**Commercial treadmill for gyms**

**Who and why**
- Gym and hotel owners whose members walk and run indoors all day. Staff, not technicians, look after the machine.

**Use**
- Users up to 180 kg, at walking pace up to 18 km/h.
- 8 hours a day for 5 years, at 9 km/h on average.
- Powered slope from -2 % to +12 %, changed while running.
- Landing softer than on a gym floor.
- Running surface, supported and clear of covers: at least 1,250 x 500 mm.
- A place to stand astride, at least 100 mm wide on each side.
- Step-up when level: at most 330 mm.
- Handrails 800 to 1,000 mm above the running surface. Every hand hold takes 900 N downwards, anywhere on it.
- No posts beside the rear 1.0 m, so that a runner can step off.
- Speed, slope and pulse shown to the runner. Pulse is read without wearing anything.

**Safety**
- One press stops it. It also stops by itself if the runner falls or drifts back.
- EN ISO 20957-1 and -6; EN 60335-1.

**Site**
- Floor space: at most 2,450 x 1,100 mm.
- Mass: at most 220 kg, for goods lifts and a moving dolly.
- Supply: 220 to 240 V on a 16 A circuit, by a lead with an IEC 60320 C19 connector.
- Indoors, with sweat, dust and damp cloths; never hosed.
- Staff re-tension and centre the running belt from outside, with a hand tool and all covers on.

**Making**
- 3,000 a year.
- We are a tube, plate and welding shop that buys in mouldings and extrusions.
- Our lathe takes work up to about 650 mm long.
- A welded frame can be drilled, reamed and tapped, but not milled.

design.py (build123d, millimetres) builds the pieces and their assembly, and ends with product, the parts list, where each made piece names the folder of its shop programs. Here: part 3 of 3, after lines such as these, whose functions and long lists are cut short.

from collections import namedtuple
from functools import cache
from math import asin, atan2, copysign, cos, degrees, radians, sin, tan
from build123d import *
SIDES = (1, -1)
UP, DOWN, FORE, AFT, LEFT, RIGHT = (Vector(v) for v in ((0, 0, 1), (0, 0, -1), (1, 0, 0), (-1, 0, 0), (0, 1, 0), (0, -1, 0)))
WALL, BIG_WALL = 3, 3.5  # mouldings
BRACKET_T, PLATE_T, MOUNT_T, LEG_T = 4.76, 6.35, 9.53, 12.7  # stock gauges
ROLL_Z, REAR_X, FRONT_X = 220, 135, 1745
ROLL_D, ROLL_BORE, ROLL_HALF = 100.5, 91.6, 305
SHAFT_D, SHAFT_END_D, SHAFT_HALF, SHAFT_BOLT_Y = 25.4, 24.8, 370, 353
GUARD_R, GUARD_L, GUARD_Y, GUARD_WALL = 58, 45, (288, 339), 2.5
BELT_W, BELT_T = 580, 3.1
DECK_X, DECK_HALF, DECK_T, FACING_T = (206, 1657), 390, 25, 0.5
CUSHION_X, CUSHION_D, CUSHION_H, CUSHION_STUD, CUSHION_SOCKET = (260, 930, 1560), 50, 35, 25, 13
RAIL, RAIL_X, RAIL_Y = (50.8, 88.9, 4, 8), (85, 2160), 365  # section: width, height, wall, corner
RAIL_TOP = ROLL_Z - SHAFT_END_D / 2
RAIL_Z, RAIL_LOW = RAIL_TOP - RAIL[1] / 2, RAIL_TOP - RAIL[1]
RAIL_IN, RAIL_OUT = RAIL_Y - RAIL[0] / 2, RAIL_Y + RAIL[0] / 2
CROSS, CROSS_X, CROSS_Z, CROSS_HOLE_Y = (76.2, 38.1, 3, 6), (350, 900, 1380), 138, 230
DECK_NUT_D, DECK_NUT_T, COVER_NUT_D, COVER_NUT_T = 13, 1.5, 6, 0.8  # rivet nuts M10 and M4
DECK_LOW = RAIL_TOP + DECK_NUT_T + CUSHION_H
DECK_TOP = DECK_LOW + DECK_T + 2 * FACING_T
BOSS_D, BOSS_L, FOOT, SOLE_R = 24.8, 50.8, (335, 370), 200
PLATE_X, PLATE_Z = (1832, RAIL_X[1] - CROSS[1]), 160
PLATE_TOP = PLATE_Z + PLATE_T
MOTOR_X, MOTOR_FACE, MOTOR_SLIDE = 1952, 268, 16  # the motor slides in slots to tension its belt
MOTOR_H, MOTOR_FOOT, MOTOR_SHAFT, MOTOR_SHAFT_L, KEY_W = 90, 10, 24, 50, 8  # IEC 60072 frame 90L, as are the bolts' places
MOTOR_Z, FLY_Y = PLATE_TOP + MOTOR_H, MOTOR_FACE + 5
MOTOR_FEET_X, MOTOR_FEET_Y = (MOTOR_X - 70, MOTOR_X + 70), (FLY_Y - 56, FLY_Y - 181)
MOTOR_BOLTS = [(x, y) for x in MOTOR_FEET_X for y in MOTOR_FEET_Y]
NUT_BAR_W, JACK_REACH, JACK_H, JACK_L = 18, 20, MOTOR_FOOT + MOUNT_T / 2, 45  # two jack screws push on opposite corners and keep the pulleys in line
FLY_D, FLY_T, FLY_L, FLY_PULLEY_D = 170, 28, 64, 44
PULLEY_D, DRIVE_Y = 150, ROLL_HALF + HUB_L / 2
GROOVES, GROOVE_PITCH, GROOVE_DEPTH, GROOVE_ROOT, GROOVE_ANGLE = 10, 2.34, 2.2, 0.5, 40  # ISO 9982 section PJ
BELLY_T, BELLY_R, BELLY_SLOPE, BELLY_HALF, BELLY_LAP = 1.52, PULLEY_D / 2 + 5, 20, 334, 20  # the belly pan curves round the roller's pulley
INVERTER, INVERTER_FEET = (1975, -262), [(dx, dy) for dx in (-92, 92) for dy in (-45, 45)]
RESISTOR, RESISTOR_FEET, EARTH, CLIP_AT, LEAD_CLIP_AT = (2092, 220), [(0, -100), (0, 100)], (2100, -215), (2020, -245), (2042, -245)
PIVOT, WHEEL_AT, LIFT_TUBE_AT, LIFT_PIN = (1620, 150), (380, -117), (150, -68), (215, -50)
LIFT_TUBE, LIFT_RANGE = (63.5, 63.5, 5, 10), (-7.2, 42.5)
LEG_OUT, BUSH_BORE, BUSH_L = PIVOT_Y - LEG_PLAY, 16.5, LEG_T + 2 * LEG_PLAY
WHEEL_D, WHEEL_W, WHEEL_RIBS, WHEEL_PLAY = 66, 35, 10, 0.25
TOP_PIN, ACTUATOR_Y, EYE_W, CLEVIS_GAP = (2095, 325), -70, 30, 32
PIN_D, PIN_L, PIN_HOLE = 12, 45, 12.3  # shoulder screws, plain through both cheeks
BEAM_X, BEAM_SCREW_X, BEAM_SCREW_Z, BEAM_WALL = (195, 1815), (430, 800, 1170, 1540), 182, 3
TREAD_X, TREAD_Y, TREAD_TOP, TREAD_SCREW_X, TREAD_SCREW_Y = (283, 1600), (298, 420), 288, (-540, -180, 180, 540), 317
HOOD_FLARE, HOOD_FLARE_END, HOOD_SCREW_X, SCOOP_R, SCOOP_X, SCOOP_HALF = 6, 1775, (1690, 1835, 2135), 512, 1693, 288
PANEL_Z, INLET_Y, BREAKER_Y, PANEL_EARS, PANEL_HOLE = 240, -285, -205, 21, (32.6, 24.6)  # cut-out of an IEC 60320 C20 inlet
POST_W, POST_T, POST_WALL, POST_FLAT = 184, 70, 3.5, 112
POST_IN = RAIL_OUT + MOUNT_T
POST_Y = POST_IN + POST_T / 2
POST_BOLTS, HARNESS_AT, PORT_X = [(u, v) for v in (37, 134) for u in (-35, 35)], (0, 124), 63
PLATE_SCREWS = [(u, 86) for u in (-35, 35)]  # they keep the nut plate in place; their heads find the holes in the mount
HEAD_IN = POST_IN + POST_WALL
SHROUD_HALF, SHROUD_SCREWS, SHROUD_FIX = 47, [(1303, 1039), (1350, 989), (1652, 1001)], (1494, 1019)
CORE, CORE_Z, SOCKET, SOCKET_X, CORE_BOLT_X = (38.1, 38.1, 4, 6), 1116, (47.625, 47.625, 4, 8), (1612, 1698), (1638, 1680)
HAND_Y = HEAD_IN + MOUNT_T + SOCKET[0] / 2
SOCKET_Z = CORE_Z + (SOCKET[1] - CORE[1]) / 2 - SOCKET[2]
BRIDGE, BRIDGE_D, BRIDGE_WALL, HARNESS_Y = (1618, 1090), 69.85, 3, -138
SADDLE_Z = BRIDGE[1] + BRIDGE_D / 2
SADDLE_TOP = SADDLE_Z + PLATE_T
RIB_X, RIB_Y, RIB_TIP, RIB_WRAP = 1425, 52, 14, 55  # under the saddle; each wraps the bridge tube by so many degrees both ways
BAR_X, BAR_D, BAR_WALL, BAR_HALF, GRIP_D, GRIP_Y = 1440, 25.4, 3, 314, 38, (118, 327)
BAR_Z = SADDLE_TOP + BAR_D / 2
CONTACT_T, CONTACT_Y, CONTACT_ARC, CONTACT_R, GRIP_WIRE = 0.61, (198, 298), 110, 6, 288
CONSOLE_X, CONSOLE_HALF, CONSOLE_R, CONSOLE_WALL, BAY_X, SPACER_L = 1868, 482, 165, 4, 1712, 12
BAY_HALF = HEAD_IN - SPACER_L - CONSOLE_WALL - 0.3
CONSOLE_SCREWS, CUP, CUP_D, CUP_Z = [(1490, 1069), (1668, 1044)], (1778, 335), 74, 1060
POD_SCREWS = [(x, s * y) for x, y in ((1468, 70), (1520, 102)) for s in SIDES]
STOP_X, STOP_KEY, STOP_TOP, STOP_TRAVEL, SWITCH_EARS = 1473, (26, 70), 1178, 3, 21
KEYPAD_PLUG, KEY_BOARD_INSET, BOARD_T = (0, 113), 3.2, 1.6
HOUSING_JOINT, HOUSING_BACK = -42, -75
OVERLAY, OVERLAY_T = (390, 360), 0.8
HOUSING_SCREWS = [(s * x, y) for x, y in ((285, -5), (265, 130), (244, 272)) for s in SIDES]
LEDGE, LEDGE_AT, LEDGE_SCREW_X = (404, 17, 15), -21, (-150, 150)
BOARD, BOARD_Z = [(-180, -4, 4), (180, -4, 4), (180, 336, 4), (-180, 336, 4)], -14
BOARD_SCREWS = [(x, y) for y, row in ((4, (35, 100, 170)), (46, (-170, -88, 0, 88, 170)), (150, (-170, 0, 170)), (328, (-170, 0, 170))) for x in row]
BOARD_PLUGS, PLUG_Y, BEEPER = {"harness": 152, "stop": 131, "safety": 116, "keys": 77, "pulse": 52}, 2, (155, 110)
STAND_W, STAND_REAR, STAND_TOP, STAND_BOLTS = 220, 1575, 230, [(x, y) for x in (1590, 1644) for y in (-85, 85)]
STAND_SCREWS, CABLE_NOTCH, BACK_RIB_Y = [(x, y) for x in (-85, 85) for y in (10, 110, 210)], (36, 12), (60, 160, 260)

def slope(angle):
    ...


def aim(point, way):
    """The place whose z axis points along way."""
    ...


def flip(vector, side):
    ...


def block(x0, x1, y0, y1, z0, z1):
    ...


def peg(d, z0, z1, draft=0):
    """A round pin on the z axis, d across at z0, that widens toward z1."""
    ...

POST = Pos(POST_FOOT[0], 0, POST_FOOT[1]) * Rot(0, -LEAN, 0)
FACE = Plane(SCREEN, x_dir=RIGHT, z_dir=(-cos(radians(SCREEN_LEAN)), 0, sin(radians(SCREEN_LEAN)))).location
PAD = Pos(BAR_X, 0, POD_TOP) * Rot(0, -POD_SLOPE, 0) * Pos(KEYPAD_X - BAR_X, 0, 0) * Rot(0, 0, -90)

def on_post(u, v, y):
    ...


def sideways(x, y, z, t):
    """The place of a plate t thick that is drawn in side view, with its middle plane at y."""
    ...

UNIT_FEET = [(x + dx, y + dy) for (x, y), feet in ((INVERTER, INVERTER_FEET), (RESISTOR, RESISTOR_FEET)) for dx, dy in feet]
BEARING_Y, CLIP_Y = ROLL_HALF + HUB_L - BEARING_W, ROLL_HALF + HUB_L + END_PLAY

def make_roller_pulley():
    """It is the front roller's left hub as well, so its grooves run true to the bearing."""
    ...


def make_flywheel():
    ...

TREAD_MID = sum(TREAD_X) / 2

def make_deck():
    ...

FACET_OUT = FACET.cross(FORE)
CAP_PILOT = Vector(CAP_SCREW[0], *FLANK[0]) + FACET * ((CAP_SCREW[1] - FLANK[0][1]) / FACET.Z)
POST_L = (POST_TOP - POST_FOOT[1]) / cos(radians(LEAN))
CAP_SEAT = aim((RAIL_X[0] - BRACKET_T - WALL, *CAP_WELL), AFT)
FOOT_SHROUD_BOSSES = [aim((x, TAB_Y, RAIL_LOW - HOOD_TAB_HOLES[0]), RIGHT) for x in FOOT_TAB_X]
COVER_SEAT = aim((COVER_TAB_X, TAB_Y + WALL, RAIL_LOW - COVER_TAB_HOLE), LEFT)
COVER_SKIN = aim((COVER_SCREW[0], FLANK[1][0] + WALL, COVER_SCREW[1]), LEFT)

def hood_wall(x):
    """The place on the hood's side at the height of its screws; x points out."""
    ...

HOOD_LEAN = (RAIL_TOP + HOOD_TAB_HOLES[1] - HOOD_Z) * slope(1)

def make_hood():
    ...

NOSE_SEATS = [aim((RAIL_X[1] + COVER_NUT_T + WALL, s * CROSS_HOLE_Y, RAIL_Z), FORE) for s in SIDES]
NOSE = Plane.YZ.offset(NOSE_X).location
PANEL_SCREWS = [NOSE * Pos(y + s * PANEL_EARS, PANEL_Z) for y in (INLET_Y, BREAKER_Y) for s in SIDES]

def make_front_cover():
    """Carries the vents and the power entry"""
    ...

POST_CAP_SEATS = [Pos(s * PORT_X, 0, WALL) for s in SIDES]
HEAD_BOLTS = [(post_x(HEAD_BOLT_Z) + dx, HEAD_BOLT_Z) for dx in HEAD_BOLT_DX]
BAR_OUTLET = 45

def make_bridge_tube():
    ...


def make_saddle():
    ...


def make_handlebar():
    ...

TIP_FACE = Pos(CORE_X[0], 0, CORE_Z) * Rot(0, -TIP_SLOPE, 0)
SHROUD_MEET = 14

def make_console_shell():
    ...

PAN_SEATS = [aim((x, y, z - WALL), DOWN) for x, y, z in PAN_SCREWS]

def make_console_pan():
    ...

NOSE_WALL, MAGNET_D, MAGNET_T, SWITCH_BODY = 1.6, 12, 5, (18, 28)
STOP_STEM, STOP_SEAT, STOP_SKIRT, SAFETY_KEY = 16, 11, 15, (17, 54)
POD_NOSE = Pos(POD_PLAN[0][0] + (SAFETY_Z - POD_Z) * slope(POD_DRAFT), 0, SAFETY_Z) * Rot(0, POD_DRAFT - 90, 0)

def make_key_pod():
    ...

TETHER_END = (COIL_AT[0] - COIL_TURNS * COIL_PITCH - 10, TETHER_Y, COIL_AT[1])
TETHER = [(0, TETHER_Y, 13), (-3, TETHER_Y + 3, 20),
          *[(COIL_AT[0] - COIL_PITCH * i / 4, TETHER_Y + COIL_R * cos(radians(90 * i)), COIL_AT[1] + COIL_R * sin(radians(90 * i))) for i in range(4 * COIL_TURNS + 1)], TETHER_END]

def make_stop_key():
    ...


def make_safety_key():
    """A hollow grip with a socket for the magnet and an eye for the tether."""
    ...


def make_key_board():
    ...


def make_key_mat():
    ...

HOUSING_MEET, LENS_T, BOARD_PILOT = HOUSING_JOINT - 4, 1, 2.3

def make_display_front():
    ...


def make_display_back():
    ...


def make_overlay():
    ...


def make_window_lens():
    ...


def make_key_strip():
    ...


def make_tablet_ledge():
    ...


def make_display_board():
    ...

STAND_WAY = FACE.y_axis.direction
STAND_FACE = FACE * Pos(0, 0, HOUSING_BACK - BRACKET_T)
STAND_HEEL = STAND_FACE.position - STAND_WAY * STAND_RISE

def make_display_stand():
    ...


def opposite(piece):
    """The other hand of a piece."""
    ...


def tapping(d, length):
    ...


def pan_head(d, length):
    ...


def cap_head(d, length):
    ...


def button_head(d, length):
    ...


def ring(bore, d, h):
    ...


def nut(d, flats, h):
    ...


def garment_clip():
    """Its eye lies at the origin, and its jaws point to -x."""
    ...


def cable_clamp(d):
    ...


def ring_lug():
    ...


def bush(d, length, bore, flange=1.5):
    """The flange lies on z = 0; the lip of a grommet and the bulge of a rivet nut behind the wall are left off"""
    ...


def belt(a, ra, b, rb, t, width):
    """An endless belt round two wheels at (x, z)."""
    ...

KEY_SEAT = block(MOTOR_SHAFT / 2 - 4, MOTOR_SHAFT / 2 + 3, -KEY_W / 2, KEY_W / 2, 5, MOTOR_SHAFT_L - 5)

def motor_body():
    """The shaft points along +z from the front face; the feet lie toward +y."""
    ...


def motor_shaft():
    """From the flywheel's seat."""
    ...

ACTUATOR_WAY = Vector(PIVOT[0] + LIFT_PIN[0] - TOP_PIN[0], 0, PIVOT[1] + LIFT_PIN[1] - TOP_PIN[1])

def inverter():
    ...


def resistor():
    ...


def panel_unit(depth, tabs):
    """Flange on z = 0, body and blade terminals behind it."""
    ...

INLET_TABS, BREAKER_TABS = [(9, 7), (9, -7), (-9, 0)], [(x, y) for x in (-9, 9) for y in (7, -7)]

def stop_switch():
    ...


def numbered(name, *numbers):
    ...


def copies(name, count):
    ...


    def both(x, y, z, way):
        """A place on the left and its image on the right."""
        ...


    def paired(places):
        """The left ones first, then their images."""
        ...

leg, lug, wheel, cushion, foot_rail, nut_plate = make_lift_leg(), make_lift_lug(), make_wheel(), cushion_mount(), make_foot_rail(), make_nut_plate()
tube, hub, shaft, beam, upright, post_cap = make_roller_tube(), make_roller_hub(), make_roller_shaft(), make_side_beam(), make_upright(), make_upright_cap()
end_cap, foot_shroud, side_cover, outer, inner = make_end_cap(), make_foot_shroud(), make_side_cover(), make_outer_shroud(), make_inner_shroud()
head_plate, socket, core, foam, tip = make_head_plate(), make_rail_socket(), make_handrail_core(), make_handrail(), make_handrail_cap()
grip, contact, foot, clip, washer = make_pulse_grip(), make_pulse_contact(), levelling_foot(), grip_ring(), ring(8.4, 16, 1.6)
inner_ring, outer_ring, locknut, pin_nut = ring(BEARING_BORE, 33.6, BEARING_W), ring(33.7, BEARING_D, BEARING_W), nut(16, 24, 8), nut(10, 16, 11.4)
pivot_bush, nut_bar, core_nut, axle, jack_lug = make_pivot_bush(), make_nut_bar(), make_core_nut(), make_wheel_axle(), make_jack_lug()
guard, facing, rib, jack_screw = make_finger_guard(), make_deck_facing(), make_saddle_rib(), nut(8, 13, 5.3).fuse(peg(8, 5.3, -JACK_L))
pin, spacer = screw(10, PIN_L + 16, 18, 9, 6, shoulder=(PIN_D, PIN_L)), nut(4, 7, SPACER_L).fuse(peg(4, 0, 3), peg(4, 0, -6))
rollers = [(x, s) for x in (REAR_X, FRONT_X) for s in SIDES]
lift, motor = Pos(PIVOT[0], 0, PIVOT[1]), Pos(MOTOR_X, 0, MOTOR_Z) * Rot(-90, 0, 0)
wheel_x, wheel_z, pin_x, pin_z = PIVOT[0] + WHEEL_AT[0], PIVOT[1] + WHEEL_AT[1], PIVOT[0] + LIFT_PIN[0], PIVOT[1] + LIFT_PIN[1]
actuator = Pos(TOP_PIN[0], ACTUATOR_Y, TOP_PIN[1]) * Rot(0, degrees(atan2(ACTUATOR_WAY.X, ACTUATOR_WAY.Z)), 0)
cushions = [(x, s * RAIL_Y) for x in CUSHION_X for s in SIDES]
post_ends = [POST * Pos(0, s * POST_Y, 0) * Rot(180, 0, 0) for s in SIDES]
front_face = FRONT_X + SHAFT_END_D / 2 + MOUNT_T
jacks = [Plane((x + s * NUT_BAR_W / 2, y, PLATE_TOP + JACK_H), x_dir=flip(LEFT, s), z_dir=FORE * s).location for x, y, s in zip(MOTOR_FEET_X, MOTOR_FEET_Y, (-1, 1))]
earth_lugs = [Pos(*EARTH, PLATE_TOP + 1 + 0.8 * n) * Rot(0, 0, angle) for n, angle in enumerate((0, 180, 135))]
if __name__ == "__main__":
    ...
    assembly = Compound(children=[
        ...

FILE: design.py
        *[aim((x, s * ROLL_HALF, ROLL_Z), flip(LEFT, s)) * hub for x, s in rollers if (x, s) != (FRONT_X, 1)],  # Roller hub
        aim((FRONT_X, ROLL_HALF, ROLL_Z), LEFT) * make_roller_pulley(),  # Roller pulley-1
        *[Pos(x, 0, ROLL_Z) * Rot(90, 0, 0) * shaft for x in (REAR_X, FRONT_X)],  # Roller shaft
        *[aim((x, s * BEARING_Y, ROLL_Z), flip(LEFT, s)) * inner_ring for x, s in rollers],  # Bearing inner ring
        *[aim((x, s * BEARING_Y, ROLL_Z), flip(LEFT, s)) * outer_ring for x, s in rollers],  # Bearing outer ring
        *[aim((x, s * (CLIP_Y + 0.05), ROLL_Z), flip(LEFT, s)) * clip for x, s in rollers],  # Grip ring
        *[Plane((REAR_X, s * GUARD_Y[1], ROLL_Z), x_dir=FORE, z_dir=flip(RIGHT, s)) * guard for s in SIDES],  # Finger guard
        *[p * cap_head(10, 70) for p in both(RAIL_X[0] - BRACKET_T, SHAFT_BOLT_Y, ROLL_Z, AFT)],  # Tension bolt
        *[p * cap_head(10, 30) for p in both(front_face, SHAFT_BOLT_Y, ROLL_Z, FORE)],  # Front roller bolt
        belt((REAR_X, ROLL_Z), ROLL_D / 2, (FRONT_X, ROLL_Z), ROLL_D / 2, BELT_T, BELT_W),  # Running belt-1
        Pos(0, DRIVE_Y, 0) * belt((FRONT_X, ROLL_Z), PULLEY_D / 2, (MOTOR_X, MOTOR_Z), FLY_PULLEY_D / 2, 2, GROOVES * GROOVE_PITCH),  # Drive belt-1
        motor * Pos(0, 0, MOTOR_FACE) * motor_body(),  # Motor-1
        motor * Pos(0, 0, FLY_Y) * motor_shaft(),  # Motor shaft-1
        motor * Pos(0, 0, FLY_Y) * KEY_SEAT,  # Shaft key-1
        motor * Pos(0, 0, FLY_Y) * make_flywheel(),  # Flywheel-1
        motor * Pos(0, 0, FLY_Y + FLY_L) * ring(8.4, 32, 3),  # End washer-1
        motor * Pos(0, 0, FLY_Y + FLY_L + 3) * ring(8.4, 15, 0.8),  # Flywheel lock washer-1
        motor * Pos(0, 0, FLY_Y + FLY_L + 3.8) * button_head(8, 30),  # Flywheel screw-1
        *[Pos(x, 0, PLATE_TOP + MOTOR_FOOT) * nut_bar for x in MOTOR_FEET_X],  # Nut bar
        *[Pos(x, y, PLATE_Z - 1.6) * washer for x, y in MOTOR_BOLTS],  # Motor washer
        *[aim((x, y, PLATE_Z - 1.6), DOWN) * cap_head(8, 30) for x, y in MOTOR_BOLTS],  # Motor bolt
        *[p * Pos(0, 0, JACK_L) * jack_screw for p in jacks],  # Jack screw
        *[p * Pos(0, 0, JACK_REACH + MOUNT_T) * nut(8, 13, 4) for p in jacks],  # Jack locknut
        Pos(*INVERTER, PLATE_TOP) * inverter(),  # Inverter-1
        Pos(*RESISTOR, PLATE_TOP) * resistor(),  # Braking resistor-1
        Pos(*CLIP_AT, PLATE_TOP + 118) * cable_clamp(7),  # Cable clamp-1

        Pos(*LEAD_CLIP_AT, PLATE_TOP + 118) * cable_clamp(2.8),  # Earth lead clamp-1
        *[Pos(x, y, PLATE_TOP + 2) * pan_head(5, 10) for x, y in UNIT_FEET],  # Unit screw
        Pos(*EARTH, PLATE_TOP) * ring(5.3, 10, 1),  # Earth lock washer-1
        *[p * ring_lug() for p in earth_lugs],  # Earth lug
        Pos(*EARTH, PLATE_TOP + 3.4) * pan_head(5, 10),  # Earth screw-1
        *[Pos(x, y, RAIL_TOP) * bush(DECK_NUT_D, 18, 10, DECK_NUT_T) for x, y in cushions],  # Deck rivet nut
        *[Pos(x, y, DECK_LOW - CUSHION_H) * cushion for x, y in cushions],  # Cushion
        Pos(0, 0, DECK_LOW + FACING_T) * make_deck(),  # Deck-1
        *[Pos(0, 0, z) * facing for z in (DECK_TOP - FACING_T, DECK_LOW)],  # Deck facing
        *[Pos(x, y, DECK_TOP) * ring(10.5, 30, 2.5) for x, y in cushions],  # Deck washer
        *[Pos(x, y, DECK_TOP + 2.5) * button_head(10, 40) for x, y in cushions],  # Deck screw

        *[Pos(TREAD_MID, s * TREAD_Y[0], DECK_TOP) * Rot(0, 0, 90 - 90 * s) * foot_rail for s in SIDES],  # Foot rail
        *[p * tapping(4.8, 38) for x in TREAD_SCREW_X for p in both(TREAD_MID + x, TREAD_SCREW_Y, DECK_LOW, DOWN)],  # Foot rail screw
        beam,  # Left side beam-1
        opposite(beam),  # Right side beam-1
        *[p * tapping(5.5, 16) for p in paired([aim((x, RAIL_OUT - RAIL[2], BEAM_SCREW_Z), RIGHT) for x in BEAM_SCREW_X])],  # Beam screw
        *[p * ring(4.3, 16, 1.8) for p in paired([aim(CAP_PILOT, FACET_OUT)])],  # Cap spacer
        end_cap,  # Left end cap-1
        opposite(end_cap),  # Right end cap-1
        *[p * pan_head(5, 10) for p in paired([CAP_SEAT])],  # Cap rear screw
        *[p * tapping(4.2, 13) for p in paired([aim(CAP_PILOT + FACET_OUT * 4.95, FACET_OUT)])],  # Cap side screw
        foot_shroud,  # Left foot shroud-1
        opposite(foot_shroud),  # Right foot shroud-1
        *[p * Pos(0, 0, BRACKET_T) * tapping(4.2, 16) for p in paired(FOOT_SHROUD_BOSSES)],  # Foot shroud screw
        side_cover,  # Left side cover-1
        opposite(side_cover),  # Right side cover-1
        *[p * pan_head(4, 10) for p in paired([COVER_SEAT, COVER_SKIN])],  # Side cover screw
        *[p * bush(COVER_NUT_D, 12, 4, COVER_NUT_T) for p in both(RAIL_X[1], CROSS_HOLE_Y, RAIL_Z, FORE)],  # Cover rivet nut
        make_front_cover(),  # Front cover-1
        *[p * pan_head(4, 16) for p in NOSE_SEATS],  # Front cover screw
        NOSE * Pos(INLET_Y, PANEL_Z) * panel_unit(45, INLET_TABS).cut(block(-14.5, 14.5, -10.5, 10.5, -16, 3)),  # Mains inlet-1
        NOSE * Pos(BREAKER_Y, PANEL_Z) * panel_unit(45, BREAKER_TABS).fuse(Rot(0, 10, 0) * block(-12, 12, -9, 9, -1, 7)),  # Breaker-1
        *[p * Pos(0, 0, 3) * tapping(3.5, 13) for p in PANEL_SCREWS],  # Panel screw
        make_hood(),  # Hood-1
        *[p * pan_head(4, 10) for p in paired([hood_wall(x) * Pos(0.05 - HOOD_LEAN, 0, 0) * Rot(0, 90, 0) for x in HOOD_SCREW_X])],  # Hood screw
        POST * Pos(0, POST_Y, 0) * upright,  # Left upright-1
        POST * Pos(0, -POST_Y, 0) * opposite(upright),  # Right upright-1
        *[POST * sideways(0, s * (HEAD_IN + MOUNT_T / 2), 0, MOUNT_T) * nut_plate for s in SIDES],  # Nut plate
        *[p * pan_head(5, 10) for p in paired([aim(on_post(u, v, POST_IN), RIGHT) for u, v in PLATE_SCREWS])],  # Nut plate screw
        *[p * cap_head(10, 30) for p in paired([aim(on_post(u, v, RAIL_OUT - RAIL[2]), RIGHT) for u, v in POST_BOLTS[:2]])],  # Lower upright bolt
        *[p * cap_head(10, 25) for p in paired([aim(on_post(u, v, RAIL_OUT), RIGHT) for u, v in POST_BOLTS[2:]])],  # Upper upright bolt
        aim(on_post(*HARNESS_AT, -RAIL_OUT), LEFT) * bush(16, 2 * MOUNT_T + POST_WALL, 11),  # Harness bush-1
        *[end * post_cap for end in post_ends],  # Upright cap
        *[end * seat * tapping(4.2, 16) for end in post_ends for seat in POST_CAP_SEATS],  # Upright cap screw
        *[sideways(0, s * (HEAD_IN + MOUNT_T / 2), 0, MOUNT_T) * head_plate for s in SIDES],  # Head plate
        Pos(BRIDGE[0], 0, BRIDGE[1]) * make_bridge_tube(),  # Bridge tube-1
        *[Pos(0, s * HAND_Y, SOCKET_Z) * socket for s in SIDES],  # Rail socket
        Pos(0, 0, SADDLE_Z) * make_saddle(),  # Saddle-1
        *[sideways(BRIDGE[0], s * RIB_Y, BRIDGE[1], PLATE_T) * rib for s in SIDES],  # Saddle rib
        Pos(BAR_X, 0, BAR_Z) * make_handlebar(),  # Handlebar-1
        aim((BRIDGE[0], HARNESS_Y, SADDLE_Z), UP) * bush(14, 5, 10),  # Bridge grommet-1
        aim((BAR_X + BAR_D / 2, BAR_OUTLET, BAR_Z), FORE) * bush(6, 3, 4.4),  # Bar grommet-1
        *[p * button_head(10, 16) for p in paired([aim((x, POST_IN, z), RIGHT) for x, z in HEAD_BOLTS])],  # Bridge bolt
        *[Pos(0, s * HAND_Y, CORE_Z) * core for s in SIDES],  # Handrail core
        *[Pos(0, s * HAND_Y, CORE_Z - CORE[1] / 2 + CORE[2]) * core_nut for s in SIDES],  # Core nut
        *[Pos(0, s * HAND_Y, 0) * foam for s in SIDES],  # Handrail
        *[Pos(0, s * HAND_Y, 0) * TIP_FACE * tip for s in SIDES],  # Handrail cap
        *[p * cap_head(8, 16) for p in paired([aim((x, HAND_Y, SOCKET_Z - SOCKET[1] / 2), DOWN) for x in CORE_BOLT_X])],  # Handrail bolt
        Pos(0, POST_Y, 0) * outer,  # Left outer shroud-1
        Pos(0, -POST_Y, 0) * opposite(outer),  # Right outer shroud-1
        Pos(0, POST_Y, 0) * opposite(inner),  # Left inner shroud-1
        Pos(0, -POST_Y, 0) * inner,  # Right inner shroud-1
        *[p * tapping(4.2, 16) for p in paired([aim((x, POST_Y + SHROUD_MEET - WALL, z), RIGHT) for x, z in SHROUD_SCREWS])],  # Shroud screw
        *[p * pan_head(4, 10) for p in both(SHROUD_FIX[0], HEAD_IN - WALL, SHROUD_FIX[1], RIGHT)],  # Shroud fixing screw
        *[p * spacer for p in paired([aim((x, HEAD_IN, z), RIGHT) for x, z in CONSOLE_SCREWS])],  # Console spacer
        make_console_shell(),  # Console shell-1
        *[p * pan_head(4, 10) for p in paired([aim((x, BAY_HALF + (z - 1058) * slope(1) - 0.1, z), RIGHT) for x, z in CONSOLE_SCREWS])],  # Console screw
        make_console_pan(),  # Console pan-1
        *[p * tapping(4.2, 16) for p in PAN_SEATS],  # Pan screw
        *[Plane((BAR_X, s * GRIP_Y[0], BAR_Z), x_dir=UP, z_dir=flip(LEFT, s)) * grip for s in SIDES],  # Pulse grip
        *[Plane((BAR_X, s * CONTACT_Y[0], BAR_Z), x_dir=way, z_dir=flip(LEFT, s)).location * Rot(0, 0, -CONTACT_ARC / 2) * contact
          for way in (UP, DOWN) for s in SIDES],  # Pulse contact
        Pos(STOP_X, 0, SADDLE_TOP) * stop_switch(),  # Stop switch-1
        Pos(STOP_X, 0, STOP_TOP) * peg(6, -STOP_SEAT, SADDLE_TOP + 12 - STOP_TOP),  # Stop plunger-1
        *[Pos(STOP_X, s * SWITCH_EARS, SADDLE_TOP + 3) * pan_head(4, 10) for s in SIDES],  # Switch screw
        Pos(STOP_X, 0, STOP_TOP) * make_stop_key(),  # Stop key-1
        make_key_pod(),  # Key pod-1
        *[aim((x, y, SADDLE_Z), DOWN) * tapping(5.5, 19) for x, y in POD_SCREWS],  # Pod screw
        POD_NOSE * block(-7, 7, -16, 16, -NOSE_WALL - 7, -NOSE_WALL),  # Safety switch-1
        POD_NOSE * make_safety_key(),  # Safety key-1
        POD_NOSE * peg(MAGNET_D, 0, MAGNET_T),  # Key magnet-1
        POD_NOSE * Pos(TETHER_END) * garment_clip(),  # Tether clip-1
        PAD * make_key_board(),  # Key board-1
        PAD * make_key_mat(),  # Key mat-1
        Pos(STAND_HEEL) * make_display_stand(),  # Display stand-1
        *[Pos(x, y, SADDLE_TOP + BRACKET_T) * button_head(6, 12) for x, y in STAND_BOLTS],  # Stand bolt
        FACE * make_display_front(),  # Display front-1
        FACE * make_display_back(),  # Display back-1
        FACE * Pos(0, 0, -OVERLAY_T) * make_overlay(),  # Overlay-1
        FACE * Pos(0, 0, -BIG_WALL - LENS_T) * make_window_lens(),  # Window lens-1
        FACE * make_key_strip(),  # Key strip-1
        FACE * Pos(0, LEDGE_AT, 0) * make_tablet_ledge(),  # Tablet ledge-1
        *[FACE * aim((x, LEDGE_AT, -BIG_WALL), DOWN) * tapping(4.2, 13) for x in LEDGE_SCREW_X],  # Ledge screw
        FACE * Pos(0, 0, BOARD_Z - BOARD_T) * make_display_board(),  # Display board-1
        *[FACE * aim((x, y, BOARD_Z - BOARD_T), DOWN) * tapping(2.9, 9.5) for x, y in BOARD_SCREWS],  # Board screw
        *[FACE * aim((x, y, HOUSING_BACK), DOWN) * tapping(4.2, 45) for x, y in HOUSING_SCREWS],  # Housing screw
        *[STAND_FACE * aim((x, y, 0), DOWN) * tapping(4.8, 19) for x, y in STAND_SCREWS],  # Stand screw
    ])

    def made(folder, material, finish, **more):
        return {"folder": folder, "material": material, "finish": finish, **more}

    def bought(name, material, finish, grams, **more):
        return {"bought": name, "material": material, "finish": finish, "grams": grams, **more}

    def thread(d, pitch, z0, z1, male=True):
        return {"male": male, "d": d, "pitch": pitch, "from": [0, 0, z0], "to": [0, 0, z1]}

    def put(names, way, travel=80):
        return {"put": names.split(", ") if isinstance(names, str) else names, "from": way, "travel": travel}

    def put_pair(left, right, way, travel=80):
        """The left copies come from way, the right ones from its image."""
        return [put(left, way, travel), put(right, flip(way, -1), travel)]

    def put_sides(name, each, way, travel=80):
        names = copies(name, 2 * each)
        return put_pair(names[:each], names[each:], way, travel)

    def handed(name, way, travel):
        return put_pair(f"Left {name}-1", f"Right {name}-1", way, travel)

    def group(name, first, *steps):
        return {"group": name, "steps": [{"put": [first]}, *steps]}

    def roller_steps(n):
        left, right = 2 * n - 1, 2 * n
        return [*put_pair(*roller_ends[left - 1:right], LEFT, 40), put(f"Roller shaft-{n}", LEFT, 720),
                *put_pair(*[f"Bearing inner ring-{k}, Bearing outer ring-{k}" for k in (left, right)], LEFT, 60),
                *put_pair(f"Grip ring-{left}", f"Grip ring-{right}", LEFT, 45)]

    def joins(kind, base, *names):
        return [[name, base, kind] for name in names]

    def hinge(name, on, moves, x, z, y=0, **more):
        return {"name": name, "type": "hinge", "on": on, "moves": moves, "at": [x, y, z], "axis": LEFT, **more}

    def pitch(incline):
        """How far the frame rocks on its rear feet when the lift frame has swung so far with its wheels on the floor."""
        arm = (lift * Rot(0, incline, 0) * Pos(WHEEL_AT[0], 0, WHEEL_AT[1])).position - Vector(FOOT[0], 0, SOLE_R)
        return degrees(atan2(arm.Z, arm.X) + asin((SOLE_R - WHEEL_D / 2) / arm.length))

    def cable(d, colour, *points):
        """Points are on the frame, or (body, point); each one heads from the one before to the one after."""
        bodies, at = zip(*[p if isinstance(p, tuple) and isinstance(p[0], str) else ("frame", p) for p in points])
        at = [Vector(p) for p in at]
        ways = [(at[min(i + 1, len(at) - 1)] - at[max(i - 1, 0)]).normalized() for i in range(len(at))]
        return {"d": d, "finish": f"{colour} rubber", "through": [list(row) for row in zip(bodies, at, ways)]}

    def on(place, *point):
        return (place * Pos(*point)).position

    def blade(y, tab):
        """A blade terminal of the power entry, and the way to it."""
        return [on(NOSE * Pos(y, PANEL_Z), *tab, z) for z in (-54, -66)]

    def round_towers(z):
        return [(2105, -175, z), (2186, -115, z), (2186, -25, z)]

    def to_board(plug, lane, pin=0):
        """Out of the pod's notch, into the display's, and on to a plug."""
        y, x = HARNESS_Y - lane, BOARD_PLUGS[plug] + pin
        return [(1636, y, SADDLE_TOP + 5), on(FACE, -y, -76, -52), on(FACE, -y, -52, -47), on(FACE, x, -20, -18), on(FACE, x, PLUG_Y, BOARD_Z)]

    def pulse_lead(n, side, up):
        through_bar = [(BAR_X, side * GRIP_WIRE, BAR_Z + up * GRIP_D / 2), (BAR_X, side * GRIP_WIRE, BAR_Z + up * 8), (BAR_X, side * (GRIP_WIRE - 15), BAR_Z + up),
                       (BAR_X, BAR_OUTLET + side * 15, BAR_Z + up), (BAR_X + BAR_D / 2, BAR_OUTLET + side, BAR_Z + up)]
        return cable(1.2, "white", *through_bar, (1500, BAR_OUTLET, 1150 + 1.5 * n), (1605, -105, 1150 + 1.5 * n), *to_board("pulse", 1.5 * n - 15, 2 * n - 3))

    S235, S355, ALU = "mild steel S235", "structural steel S355", "aluminium 6063-T6"
    BLACK, GREY, CHAMPAGNE, RED = "#1d1d1f paint", "#4b4b4d plastic", "#9b938b paint", "#e8553c plastic"
    post_up, face_out, pad_up, key_out = POST.z_axis.direction, FACE.z_axis.direction, PAD.z_axis.direction, POD_NOSE.z_axis.direction
    drive_front, drive_top, rails = INVERTER[0] + 80, PLATE_TOP + 118, [(1, "Left frame rail-1"), (2, "Right frame rail-1")]
    cross_members = [*copies("Cross member", 3), "Front cross member-1"]
    roller_ends = ["Roller hub-1", "Roller hub-2", "Roller pulley-1", "Roller hub-3"]
    BEARING = "deep-groove ball bearing 6205-2RS C3, 25 x 52 x 15"
    ACTUATOR = "incline actuator 230 V 160 W, 8 kN thrust, 15 kN static, 180 mm stroke, with self-locking screw, limit switches, potentiometer and thermal cut-out"
    MOTOR = "induction motor 230 V three-phase 2.2 kW, 3400 rpm, class F, with fan and thermal cut-out"
    STOP_SWITCH = "spring-return push switch 24 V 1 A, normally closed, 3 mm travel, knurled 6 mm stem"

    # machine screws from M6 up that have neither locknut nor lock washer are fitted with thread-locker
    screws = {"ISO4017 M8x45": ["Jack screw"], "ISO4035 M8": ["Jack locknut"], "ISO7380 M8x16": ["Axle screw"], "ISO7040 M10": ["Pin nut"], "ISO4035 M16": ["Foot locknut"],
              "ISO4762 M16x40": ["Pivot screw"], "ISO7089 M16": ["Pivot washer"], "ISO4762 M10x30": ["Front roller bolt", "Lower upright bolt"],
              "ISO7380 M8x30": ["Flywheel screw"], "ISO7089 M8": ["Motor washer"], "ISO4762 M8x30": ["Motor bolt"],
              "ISO7045 M5x10": ["Unit screw", "Earth screw", "Cap rear screw", "Nut plate screw", "Belly pan screw"], "ISO7380 M10x40": ["Deck screw"], "TAPPING 4.8x38": ["Foot rail screw"],
              "TAPPING 5.5x16": ["Beam screw"], "TAPPING 4.2x13": ["Cap side screw", "Ledge screw"], "TAPPING 3.5x13": ["Panel screw"],
              "TAPPING 4.2x16": ["Foot shroud screw", "Upright cap screw", "Shroud screw", "Pan screw"], "ISO7045 M4x16": ["Front cover screw"],
              "ISO4762 M10x25": ["Upper upright bolt"], "ISO7380 M10x16": ["Bridge bolt"], "ISO4762 M8x16": ["Handrail bolt"],
              "ISO7045 M4x10": ["Side cover screw", "Hood screw", "Shroud fixing screw", "Console screw", "Switch screw"],
              "TAPPING 5.5x19": ["Pod screw"], "ISO7380 M6x12": ["Stand bolt"], "TAPPING 2.9x9.5": ["Board screw"], "TAPPING 4.2x45": ["Housing screw"],
              "TAPPING 4.8x19": ["Stand screw"], "MAGNET 12x5": ["Key magnet"]}

    families = [(S235, BLACK, "Left frame rail, Right frame rail, Cross member, Front cross member, Threaded boss, Long tab, Short tab, Motor plate, Actuator tower, "
                              "Upright mount, Jack lug, Lift leg, Lift lug, Bridge tube, Saddle, Saddle rib, Core nut"),
                (S355, BLACK, "Rear bracket, Front bracket, Lift tube, Wheel axle, Head plate, Rail socket, Handrail core, Handlebar, Display stand"),
                ("phosphor bronze", "phosphor bronze", "Pivot bush"), ("steel DC01", BLACK, "Belly pan, Pulley guard"),
                (S235, "zinc steel", "Nut plate, Nut bar, Roller tube, Roller hub, Roller pulley"), ("steel C45", "zinc steel", "Roller shaft"),
                ("cast iron", "blackened steel", "Flywheel"), ("MDF", "MDF", "Deck"), ("phenolic laminate", "#26221f plastic", "Deck facing"),
                ("rubber NR", "black rubber", "Pulse grip"),
                ("PA6-GF30", "#2a2a2b plastic", "Wheel"), (ALU, CHAMPAGNE, "Left side beam, Right side beam, Left upright, Right upright"),
                (ALU, "#3e3d3c paint", "Foot rail"), ("ABS V0", "#55565c plastic", "Hood, Front cover"),
                ("ABS", GREY, "Left end cap, Right end cap, Left foot shroud, Right foot shroud, Left side cover, Right side cover, Upright cap, "
                              "Left outer shroud, Right outer shroud, Left inner shroud, Right inner shroud, Console shell, Console pan, Display back"),
                ("ABS", "#6a6a6c plastic", "Key pod, Display front, Handrail cap"), ("ABS", RED, "Stop key, Safety key"), ("ABS", "#1c1c1e plastic", "Tablet ledge, Finger guard"),
                ("foam", "#3a3735 plastic", "Handrail"), ("rubber EPDM", "#505052 plastic", "Key mat, Key strip"), ("PC", "#2f2e33 plastic", "Overlay"),
                ("PC", "clear", "Window lens"), ("stainless steel 304", "stainless steel 304", "Pulse contact"), ("FR4", "black plastic", "Display board, Key board")]
    pieces = {name: made(name.lower().replace(" ", "_"), material, finish) for material, finish, names in families for name in names.split(", ")}
    pieces |= {name: {"bought": size} for size, names in screws.items() for name in names}
    pieces |= {
        "Levelling foot": bought("levelling foot M16 x 85 with domed 80 mm rubber base", "steel", "black rubber", 330, threads=[thread(16, 2, 22, 105)]),
        "Tension bolt": bought("socket head cap screw M10 x 70, threaded to the head", "steel", "blackened steel", 48, threads=[thread(10, 1.5, 0, -70)]),
        "Deck rivet nut": bought("rivet nut M10, flat head, for a 13 mm hole", "steel", "zinc steel", 10, threads=[thread(10, 1.5, -6, -18, False)]),
        "Cushion": bought("rubber-metal buffer DIN 95363 B 50 x 35, M10 stud and M10 socket, NR 55 Shore A", "rubber", "black rubber", 170,
                          threads=[thread(10, 1.5, 0, -CUSHION_STUD), thread(10, 1.5, CUSHION_H, CUSHION_H - CUSHION_SOCKET, False)]),
        "Deck washer": bought("washer ISO 7093 10.5 x 30 x 2.5", "steel", "zinc steel", 12), "Axle washer": bought("washer ISO 7094 9 x 28 x 3", "steel", "zinc steel", 13),
        "Cover rivet nut": bought("rivet nut M4, flat head, for a 6 mm hole, grip 4 to 6", "steel", "zinc steel", 1.7, threads=[thread(4, 0.7, -7, -12, False)]),
        "Actuator pin": bought("shoulder screw ISO 7379 12 x 45, M10, 12.9", "steel", "blackened steel", 62, threads=[thread(10, 1.5, -PIN_L, -PIN_L - 16)]),
        "Actuator": bought(ACTUATOR, "aluminium", "aluminium A380", 3200), "Actuator tube": bought(ACTUATOR, "steel", "zinc steel", 500),
        "Bearing inner ring": bought(BEARING, "steel", "steel C45", 45), "Bearing outer ring": bought(BEARING, "steel", "steel C45", 85),
        "Grip ring": bought("grip ring clip 25 x 1.75", "spring steel", "blackened steel", 5),
        "Tether clip": bought("sprung garment clip on a 0.9 m coiled lanyard", "acetal (POM)", RED, 6),
        "Running belt": bought("endless treadmill belt 580 x 3540 x 3.1, PVC on silicone-impregnated polyester, antistatic", "rubber", "#4a4846 plastic", 6500),
        "Drive belt": bought("poly-V belt 10 PJ 737", "rubber", "black rubber", 70),  # its ribs, which lie in the grooves, are left off
        "Motor": bought(MOTOR, "steel", "#30343a paint", 17000),
        "Motor shaft": bought(MOTOR, "steel", "steel C45", 1600, threads=[thread(8, 1.25, MOTOR_SHAFT_L, MOTOR_SHAFT_L - 19, False)]),
        "Shaft key": bought("parallel key DIN 6885 8 x 7 x 40", "steel", "steel C45", 17), "End washer": bought("washer 8.4 x 32 x 3", "steel", "zinc steel", 18),
        "Inverter": bought("treadmill inverter 230 V 2.2 kW with power-factor correction, incline output, enable input and isolated 12 V console supply",
                           "aluminium", "#8d9094 paint", 2200),
        "Braking resistor": bought("aluminium-clad braking resistor 100 ohm 200 W", "aluminium", "aluminium 6061-T6", 400),
        "Mains inlet": bought("IEC 60320 C20 inlet with line filter, 250 V 16 A", "PA6", "black plastic", 110),
        "Breaker": bought("two-pole rocker switch and circuit breaker 250 V 16 A", "PA6", "black plastic", 45),  # the rocker is drawn on, as one piece
        "Earth lock washer": bought("serrated lock washer DIN 6798 5.3", "spring steel", "zinc steel", 0.4),
        "Flywheel lock washer": bought("serrated lock washer DIN 6798 8.4", "spring steel", "zinc steel", 1),
        "Earth lug": bought("ring terminal M5, 1.5 mm2", "copper", "zinc steel", 1),
        "Cap spacer": bought("self-adhesive spacer 4.3 x 16 x 1.8", "PA6", "black plastic", 0.4),
        "Cable clamp": bought("self-adhesive cable clamp 7 mm", "PA6", "black plastic", 2),
        "Earth lead clamp": bought("self-adhesive cable clamp 3 mm", "PA6", "black plastic", 2), "Harness bush": bought("cable bush 16 x 23", "rubber", "black rubber", 3),
        "Bridge grommet": bought("grommet 14 mm", "rubber", "black rubber", 1), "Bar grommet": bought("grommet 6 mm", "rubber", "black rubber", 0.2),
        "Console spacer": bought("hexagon spacer M4 x 12, male and female", "steel", "zinc steel", 4, threads=[thread(4, 0.7, 0, -6), thread(4, 0.7, SPACER_L, 3, False)]),
        "Stop switch": bought(STOP_SWITCH, "PA6", "black plastic", 14), "Stop plunger": bought(STOP_SWITCH, "acetal (POM)", "white plastic", 1),
        "Safety switch": bought("magnetic key switch 24 V 0.5 A, normally open, with steel keeper", "steel", "black plastic", 9)}

    product = {
        "name": "Commercial treadmill",
        "yearly": 3000,
        "pieces": pieces,
        "bodies": {"frame": ["Left frame rail-1"],
                   "rear roller": ["Roller tube-1", *numbered("Roller hub", 1, 2), *numbered("Bearing outer ring", 1, 2)],
                   "front roller": ["Roller tube-2", "Roller pulley-1", "Roller hub-3", *numbered("Bearing outer ring", 3, 4)],
                   "rotor": ["Motor shaft-1", "Shaft key-1", "Flywheel-1", "End washer-1", "Flywheel lock washer-1", "Flywheel screw-1"],
                   "lift frame": [*copies("Lift leg", 2), "Lift tube-1", *copies("Lift lug", 2), *copies("Wheel axle", 2), *copies("Axle washer", 2), *copies("Axle screw", 2),
                                  "Actuator pin-2", "Pin nut-2"],
                   "left wheel": ["Wheel-1"], "right wheel": ["Wheel-2"], "actuator": ["Actuator-1"], "actuator tube": ["Actuator tube-1"],
                   "stop key": ["Stop key-1", "Stop plunger-1"], "safety key": ["Safety key-1", "Key magnet-1", "Tether clip-1"]},
        "joins": [  # MIG: fillets on plates and tube ends, flare welds along tubes
            *[j for n, name in rails for j in joins("weld", name, *cross_members, "Motor plate-1", *numbered("Threaded boss", n, n + 2),
                                                    f"Rear bracket-{n}", f"Front bracket-{n}", f"Short tab-{n}", f"Upright mount-{n}",
                                                    *numbered("Long tab", 3 * n - 2, 3 * n - 1, 3 * n, 2 * n + 5, 2 * n + 6))],
            *[j for n, name in rails for j in joins("crimp", name, *numbered("Deck rivet nut", n, n + 2, n + 4))],
            *joins("crimp", "Front cross member-1", *copies("Cover rivet nut", 2)),
            *joins("weld", "Front cross member-1", "Motor plate-1", *copies("Actuator tower", 2)), *joins("weld", "Motor plate-1", *copies("Actuator tower", 2), *copies("Jack lug", 2)),
            *joins("weld", "Lift tube-1", *copies("Lift leg", 2), *copies("Lift lug", 2)), ["Pulley guard-1", "Belly pan-1", "weld"],
            *[[name, f"Roller tube-{(n + 1) // 2}", "press"] for n, name in enumerate(roller_ends, 1)],
            *[[f"Bearing outer ring-{n}", name, "press"] for n, name in enumerate(roller_ends, 1)],
            *[[f"Grip ring-{n}", f"Roller shaft-{(n + 1) // 2}", "snap"] for n in range(1, 5)], *joins("glue", "Deck-1", *copies("Deck facing", 2)),
            *joins("weld", "Bridge tube-1", *copies("Head plate", 2), "Saddle-1", *copies("Saddle rib", 2)), *joins("weld", "Saddle-1", "Handlebar-1", *copies("Saddle rib", 2)),
            *[[f"{a}-{n}", f"{b}-{n}", kind] for n in (1, 2) for a, b, kind in (("Rail socket", "Head plate", "weld"), ("Handrail", "Handrail core", "overmould"),
                                                                                ("Core nut", "Handrail core", "weld"), ("Handrail cap", "Handrail", "glue"),
                                                                                ("Wheel axle", "Lift leg", "weld"))],
            *joins("glue", "Handlebar-1", *copies("Pulse grip", 2)), *[j for n in (1, 2) for j in joins("glue", f"Pulse grip-{n}", *numbered("Pulse contact", n, n + 2))],
            ["Harness bush-1", "Upright mount-2", "press"], ["Bridge grommet-1", "Bridge tube-1", "press"], ["Bar grommet-1", "Handlebar-1", "press"],
            *joins("glue", "Inverter-1", "Cable clamp-1", "Earth lead clamp-1"), ["Cap spacer-1", "Left side beam-1", "glue"], ["Cap spacer-2", "Right side beam-1", "glue"],
            ["Stop key-1", "Stop plunger-1", "press"],  # on the stem's knurl, which is drawn plain
            ["Key magnet-1", "Safety key-1", "glue"],
            *joins("glue", "Key pod-1", "Safety switch-1", "Key board-1", "Key mat-1"), *joins("glue", "Display front-1", "Overlay-1", "Window lens-1", "Key strip-1")],
        # three settings are drawn as set, and are no joints here: the rear roller's 17 mm of take-up on its tension bolts,
        # the motor's 16 mm in its slots between its jack screws, and the levelling feet under their locknuts
        "joints": [
            hinge("motor", "frame", "rotor", MOTOR_X, MOTOR_Z), hinge("front roller", "frame", "front roller", FRONT_X, ROLL_Z),
            hinge("rear roller", "frame", "rear roller", REAR_X, ROLL_Z),
            hinge("incline", "frame", "lift frame", *PIVOT, range=LIFT_RANGE, after={"rock": pitch(LIFT_RANGE[1])}, holds_by=["Actuator-1", "Actuator tube-1"]),
            hinge("left wheel", "lift frame", "left wheel", wheel_x, wheel_z, LEG_OUT), hinge("right wheel", "lift frame", "right wheel", wheel_x, wheel_z, -LEG_OUT),
            hinge("actuator swing", "frame", "actuator", *TOP_PIN, ACTUATOR_Y),
            {"name": "stroke", "type": "slide", "on": "actuator", "moves": "actuator tube", "at": [pin_x, ACTUATOR_Y, pin_z], "axis": ACTUATOR_WAY.normalized(),
             "range": [-22, 158], "holds_by": ["Actuator-1", "Actuator tube-1"]},
            {"name": "stop", "type": "slide", "on": "frame", "moves": "stop key", "at": [STOP_X, 0, STOP_TOP], "axis": DOWN, "range": [0, STOP_TRAVEL]},
            {"name": "safety key", "type": "slide", "on": "frame", "moves": "safety key", "at": POD_NOSE.position, "axis": key_out, "range": [0, 60], "loose": True}],
        "stops": [{"joint": "stop", "at": STOP_TRAVEL, "between": ["Stop key-1", "Stop switch-1"]}],
        "loops": [{"between": ["actuator tube", "lift frame"], "at": [pin_x, ACTUATOR_Y, pin_z], "axis": LEFT}],
        "couples": [{"follows": "front roller", "drive": "motor", "between": ["Roller pulley-1", "Flywheel-1"], "belt": "Drive belt-1"},
                    {"follows": "rear roller", "drive": "front roller", "between": ["Roller tube-1", "Roller tube-2"], "belt": "Running belt-1"}],
        "cables": [
            *[cable(2.8, colour, *blade(INLET_Y, a), *blade(BREAKER_Y, b)[::-1]) for colour, a, b in zip(("brown", "blue"), INLET_TABS, BREAKER_TABS)],
            *[cable(2.8, colour, *blade(BREAKER_Y, b), (drive_front + 25, -245, PANEL_Z + b[1]), (drive_front, -250, PANEL_Z + b[1]))
              for colour, b in zip(("brown", "blue"), BREAKER_TABS[2:])],
            cable(2.8, "green", *blade(INLET_Y, INLET_TABS[2]), (2105, -275, 190), (EARTH[0], EARTH[1] - 32, PLATE_TOP + 4), (EARTH[0], EARTH[1] - 18, PLATE_TOP + 3)),
            cable(2.8, "green", (EARTH[0], EARTH[1] + 18, PLATE_TOP + 4), (EARTH[0] - 2, EARTH[1] + 30, PLATE_TOP + 8), (2082, -192, 194), (2070, -228, 200),
                  (drive_front, -234, 200)),  # on to the inverter, whose cable earths the motor
            cable(2.8, "green", on(earth_lugs[2], 0, -18, 2), on(earth_lugs[2], 0, -25, 10), (2112, -205, 250), (2085, -262, drive_top + 6),
                  *[(LEAD_CLIP_AT[0] + x, LEAD_CLIP_AT[1] + y, drive_top + 8) for x, y in ((12, -32), (0, -18), (0, 0), (0, 15))], (2066, -212, drive_top + 24),
                  ("actuator", on(actuator, 12, -105, 49))),  # the actuator's own earth lead
            cable(9, "black", (drive_front, -222, 268), *round_towers(268), (2095, 19, 262), on(motor, 108, -5, MOTOR_FACE - 234)),  # three phases and earth
            *[cable(2.8, "white", (drive_front, -222, z), *round_towers(z), (x + 12, 45, z - 5), (x, RESISTOR[1] - 88, PLATE_TOP + 28))
              for x, z in ((RESISTOR[0] - 6, 220), (RESISTOR[0] + 6, 214))],
            cable(7, "black", *[(CLIP_AT[0], CLIP_AT[1] + y, drive_top + z) for y, z in ((-40, 0), (-22, 8), (0, 8), (15, 10))], (2048, -212, drive_top + 24),
                  ("actuator", on(actuator, 0, -108, 49))),
            cable(6, "grey", *[on_post(*HARNESS_AT, y) for y in (INVERTER[1] - 56, -RAIL_Y, 12 - POST_Y)], *[on_post(0, v, -POST_Y - 8) for v in (175, 600, POST_L - 10)],
                  (1590, -POST_Y, 1066), *[(BRIDGE[0], y, BRIDGE[1] - 8) for y in (-HEAD_IN - 12, -370, -175)], (BRIDGE[0], HARNESS_Y, SADDLE_Z - 3),
                  *to_board("harness", 10)),  # 12 V, data and the enable loop
            *[cable(1.6, "red", (STOP_X + 9, 5 * s, 1145), (1520, 5 * s - 8, 1146), (1605, -115, 1148 + s), *to_board("stop", 3 + s, s)) for s in SIDES],
            *[cable(1.6, "yellow", on(POD_NOSE, 0, 4 * s - 10, -NOSE_WALL - 7), (1422, 4 * s - 22, 1150), (BAR_X, 2 * s - 44, BAR_Z + 15), (1462, 2 * s - 50, 1153),
                    (1510, 2 * s - 58, 1153), (1605, -120, 1153 + s), *to_board("safety", s - 1, s)) for s in SIDES],
            cable(2, "black", *[("safety key", on(POD_NOSE, x, y, z)) for x, y, z in TETHER]),
            cable(4, "grey", on(PAD, *KEYPAD_PLUG, 0), on(PAD, *KEYPAD_PLUG, -18), (1615, -110, 1156), *to_board("keys", -6)),
            *[pulse_lead(n, side, up) for n, (side, up) in enumerate(((1, 1), (1, -1), (-1, -1), (-1, 1)))]],
        "order": [
            {"put": ["Left frame rail-1"]}, put(cross_members, RIGHT), put("Right frame rail-1", RIGHT), put("Motor plate-1", UP),
            put(copies("Actuator tower", 2) + copies("Jack lug", 2), UP),
            put(numbered("Threaded boss", 1, 2), DOWN), *put_pair("Threaded boss-3", "Threaded boss-4", RIGHT), put(copies("Rear bracket", 2), AFT),
            put(copies("Front bracket", 2) + copies("Long tab", 6), UP), put(numbered("Long tab", 7, 8, 9, 10) + copies("Short tab", 2), DOWN),
            *put_sides("Upright mount", 1, LEFT), put(copies("Deck rivet nut", 6), UP, 20), put(copies("Cover rivet nut", 2), FORE, 20),
            group("lift frame", "Lift tube-1", *put_sides("Lift leg", 1, LEFT), put(copies("Lift lug", 2), FORE),
                  *[step for name in ("Wheel axle", "Wheel", "Axle washer", "Axle screw") for step in put_sides(name, 1, LEFT)]),
            put("@lift frame", DOWN, 200), *[step for name in ("Pivot bush", "Pivot washer", "Pivot screw") for step in put_sides(name, 1, RIGHT, 45)],
            *[step for n in (1, 2) for step in (group(f"foot {n}", f"Levelling foot-{n}", put(f"Foot locknut-{n}", UP)), put(f"@foot {n}", DOWN))],
            put("Actuator-1, Actuator tube-1", ACTUATOR_WAY.cross(RIGHT).normalized(), 300), put(copies("Actuator pin", 2), LEFT, 65), put(copies("Pin nut", 2), RIGHT, 25),
            group("belly pan", "Belly pan-1", put("Pulley guard-1", UP)),
            {"put": ["@belly pan"], "path": [AFT * (BELLY_LAP + 2), UP * 200]}, put(copies("Belly pan screw", 4), DOWN, 20),
            *handed("side beam", LEFT, 40), *put_sides("Beam screw", 4, RIGHT, 65),
            # the endless belt is slid over the deck; each roller then passes sideways through its slack loop and drops onto the rails
            put(copies("Cushion", 6), UP),
            group("deck", "Deck-1", put("Deck facing-1", UP), put("Deck facing-2", DOWN), put("Running belt-1", LEFT, 700)), put("@deck", UP, 200),
            group("front roller", "Roller tube-2", *roller_steps(2), put("Drive belt-1", LEFT, 40)), {"put": ["@front roller"], "path": [UP * 145, LEFT * 850]},
            put(copies("Front roller bolt", 2), FORE, 35),
            group("rear roller", "Roller tube-1", *roller_steps(1), *put_sides("Finger guard", 1, LEFT, 90)),
            {"put": ["@rear roller"], "path": [FORE * 19, UP * 115, LEFT * 850]}, put(copies("Tension bolt", 2), AFT),
            put(copies("Deck washer", 6), UP), put(copies("Deck screw", 6), UP), put(copies("Foot rail", 2), UP), put(copies("Foot rail screw", 8), DOWN, 240),
            *[step for n, hand in enumerate(("Left", "Right"), 1) for step in (
                group(f"upright {n}", f"{hand} upright-1", put(f"Nut plate-{n}", -post_up, 170),
                      put(numbered("Nut plate screw", 2 * n - 1, 2 * n), flip(RIGHT, SIDES[n - 1]), 20), put(f"Upright cap-{n}", -post_up),
                      put(numbered("Upright cap screw", 2 * n - 1, 2 * n), -post_up, 40)), put(f"@upright {n}", flip(LEFT, SIDES[n - 1])))],
            *[{"put": [f"Lower upright bolt-{2 * n + k}"], "path": [flip(RIGHT, s) * 80, way * 150]} for n, s in enumerate(SIDES) for k, way in ((1, DOWN), (2, UP))],
            *put_sides("Upper upright bolt", 2, RIGHT, 30), put("Harness bush-1", LEFT, 30),
            {"group": "drive", "steps": [{"put": ["Motor-1", "Motor shaft-1"]}, put("Shaft key-1", FORE, 20), put("Flywheel-1", LEFT), put("End washer-1", LEFT),
                                         put("Flywheel lock washer-1", LEFT), put("Flywheel screw-1", LEFT)]},
            {"put": ["@drive"], "path": [RIGHT * 40, UP * 200]},  # lowered beside the drive belt, then slid into its loop
            *[{"put": [f"Nut bar-{n}"], "path": [p.x_axis.direction * 40, p.z_axis.direction * 35, UP * 200]} for n, p in enumerate(jacks, 1)],
            put(copies("Motor washer", 4), DOWN, 20), put(copies("Motor bolt", 4), DOWN, 35),
            *[step for n, p in enumerate(jacks, 1) for step in (
                group(f"jack {n}", f"Jack screw-{n}", put(f"Jack locknut-{n}", -p.z_axis.direction, 40)),
                {"put": [f"@jack {n}"], "path": [p.z_axis.direction * 31, p.x_axis.direction * 30, p.z_axis.direction * -20, UP * 200]})],
            put("Inverter-1, Braking resistor-1, Earth lock washer-1", UP, 200), put("Earth lug-1, Cable clamp-1, Earth lead clamp-1", UP, 20), put("Earth lug-2", UP, 20), put("Earth lug-3", UP, 20),
            put([*copies("Unit screw", 6), "Earth screw-1"], UP, 20),
            *handed("foot shroud", LEFT, 90), *put_sides("Foot shroud screw", 2, RIGHT, 100),
            *put_sides("Cap spacer", 1, FACET_OUT, 10), put("Left end cap-1, Right end cap-1", AFT, 300),
            put(copies("Cap rear screw", 2), AFT), *put_sides("Cap side screw", 1, FACET_OUT, 20),
            *handed("side cover", LEFT, 60), *put_sides("Side cover screw", 2, LEFT, 40),
            group("power entry", "Front cover-1", put("Mains inlet-1, Breaker-1", FORE), put(copies("Panel screw", 4), FORE, 20)),
            put("@power entry", FORE, 180), put(copies("Front cover screw", 2), FORE),
            {"put": ["Hood-1"], "path": [[0, 0, 100], [-700, 0, 0]]},
            *[step for n, x in enumerate(HOOD_SCREW_X, 1) for step in put_pair(f"Hood screw-{n}", f"Hood screw-{n + 3}", hood_wall(x).x_axis.direction, 20)],

            group("bridge", "Bridge tube-1", *put_sides("Head plate", 1, LEFT), *put_sides("Rail socket", 1, LEFT), put("Saddle-1", UP), put(copies("Saddle rib", 2), AFT),
                  put("Handlebar-1", UP), put("Bridge grommet-1", UP, 20), put("Bar grommet-1", FORE, 20), *put_sides("Console spacer", 2, RIGHT, 15),
                  *put_sides("Pulse grip", 1, LEFT, 210), put(numbered("Pulse contact", 1, 2), UP, 20), put(numbered("Pulse contact", 3, 4), DOWN, 20)),
            put("@bridge", post_up, 200), *put_sides("Bridge bolt", 3, RIGHT, 25), put("Console shell-1", UP, 200), *put_sides("Console screw", 2, RIGHT, 20),
            *[group(f"handrail {n}", f"Handrail core-{n}", put(f"Core nut-{n}", FORE), put(f"Handrail-{n}", AFT, 720),
                    put(f"Handrail cap-{n}", TIP_FACE.z_axis.direction, 20)) for n in (1, 2)],
            put("@handrail 1", AFT, 300), put("@handrail 2", AFT, 300),
            *[{"put": numbered("Handrail bolt", 2 * n - 1, 2 * n), "path": [DOWN * 100, flip(LEFT, s) * 80]} for n, s in enumerate(SIDES, 1)],

            *handed("outer shroud", LEFT, 60), *handed("inner shroud", RIGHT, 70), *put_sides("Shroud screw", 3, RIGHT), *put_sides("Shroud fixing screw", 1, RIGHT, 30),
            put("Console pan-1", DOWN, 140), put(copies("Pan screw", 4), DOWN, 150),
            put("Display stand-1", UP), put(copies("Stand bolt", 4), UP, 20), put("Stop switch-1, Stop plunger-1", UP), put(copies("Switch screw", 2), UP, 40),
            group("pod", "Key pod-1", put("Safety switch-1", DOWN, 40), put("Key board-1", pad_up, 20), put("Key mat-1", pad_up, 20)),
            put("@pod", UP), put("Stop key-1", UP, 30), put(copies("Pod screw", 4), DOWN, 25),
            group("safety key", "Safety key-1", put("Key magnet-1", -key_out, 10)), put("@safety key", key_out, 30), put("Tether clip-1", DOWN, 20),
            group("display", "Display front-1", put("Window lens-1, Key strip-1", -face_out), put("Overlay-1, Tablet ledge-1", face_out, 20),
                  put(copies("Ledge screw", 2), -face_out), put("Display board-1", -face_out), put(copies("Board screw", len(BOARD_SCREWS)), -face_out),
                  put("Display back-1", -face_out), put(copies("Housing screw", 6), -face_out)),
            put("@display", STAND_WAY, 330), put(copies("Stand screw", 6), -face_out, 25)],
        "show": [{"light": True, "seconds": 0.4}, {"move": {"motor": -1440}, "seconds": 0.8, "steady": True},
                 *[{"move": {"incline": angle, "rock": pitch(angle), "motor": -1440 - 720 * n}, "seconds": 0.3, "steady": True}
                   for n, angle in enumerate((LIFT_RANGE[1] * (1 - abs(i) / 8) for i in range(-7, 9)), 1)],
                 {"move": {"stop": STOP_TRAVEL}, "seconds": 0.3}, {"move": {"stop": 0}, "seconds": 0.3}],
        "rocks": {"axis": LEFT, "centre": [FOOT[0], 0, SOLE_R], "range": [pitch(LIFT_RANGE[1]), pitch(LIFT_RANGE[0])]},
        "carries": [{"on": ["Deck-1"], "newtons": 1800}],
        "spec": {"size": [2190, 960, 1580], "grams": 230000, "volts": 230, "watts": 2200,
                 "loads": [{"on": f"Handrail core-{n}", "newtons": 900, "way": DOWN, "at": [1150, s * HAND_Y, CORE_Z]} for n, s in enumerate(SIDES, 1)]
                 + [{"on": "Handlebar-1", "newtons": 900, "way": DOWN, "at": [BAR_X, 250, BAR_Z]}]}}
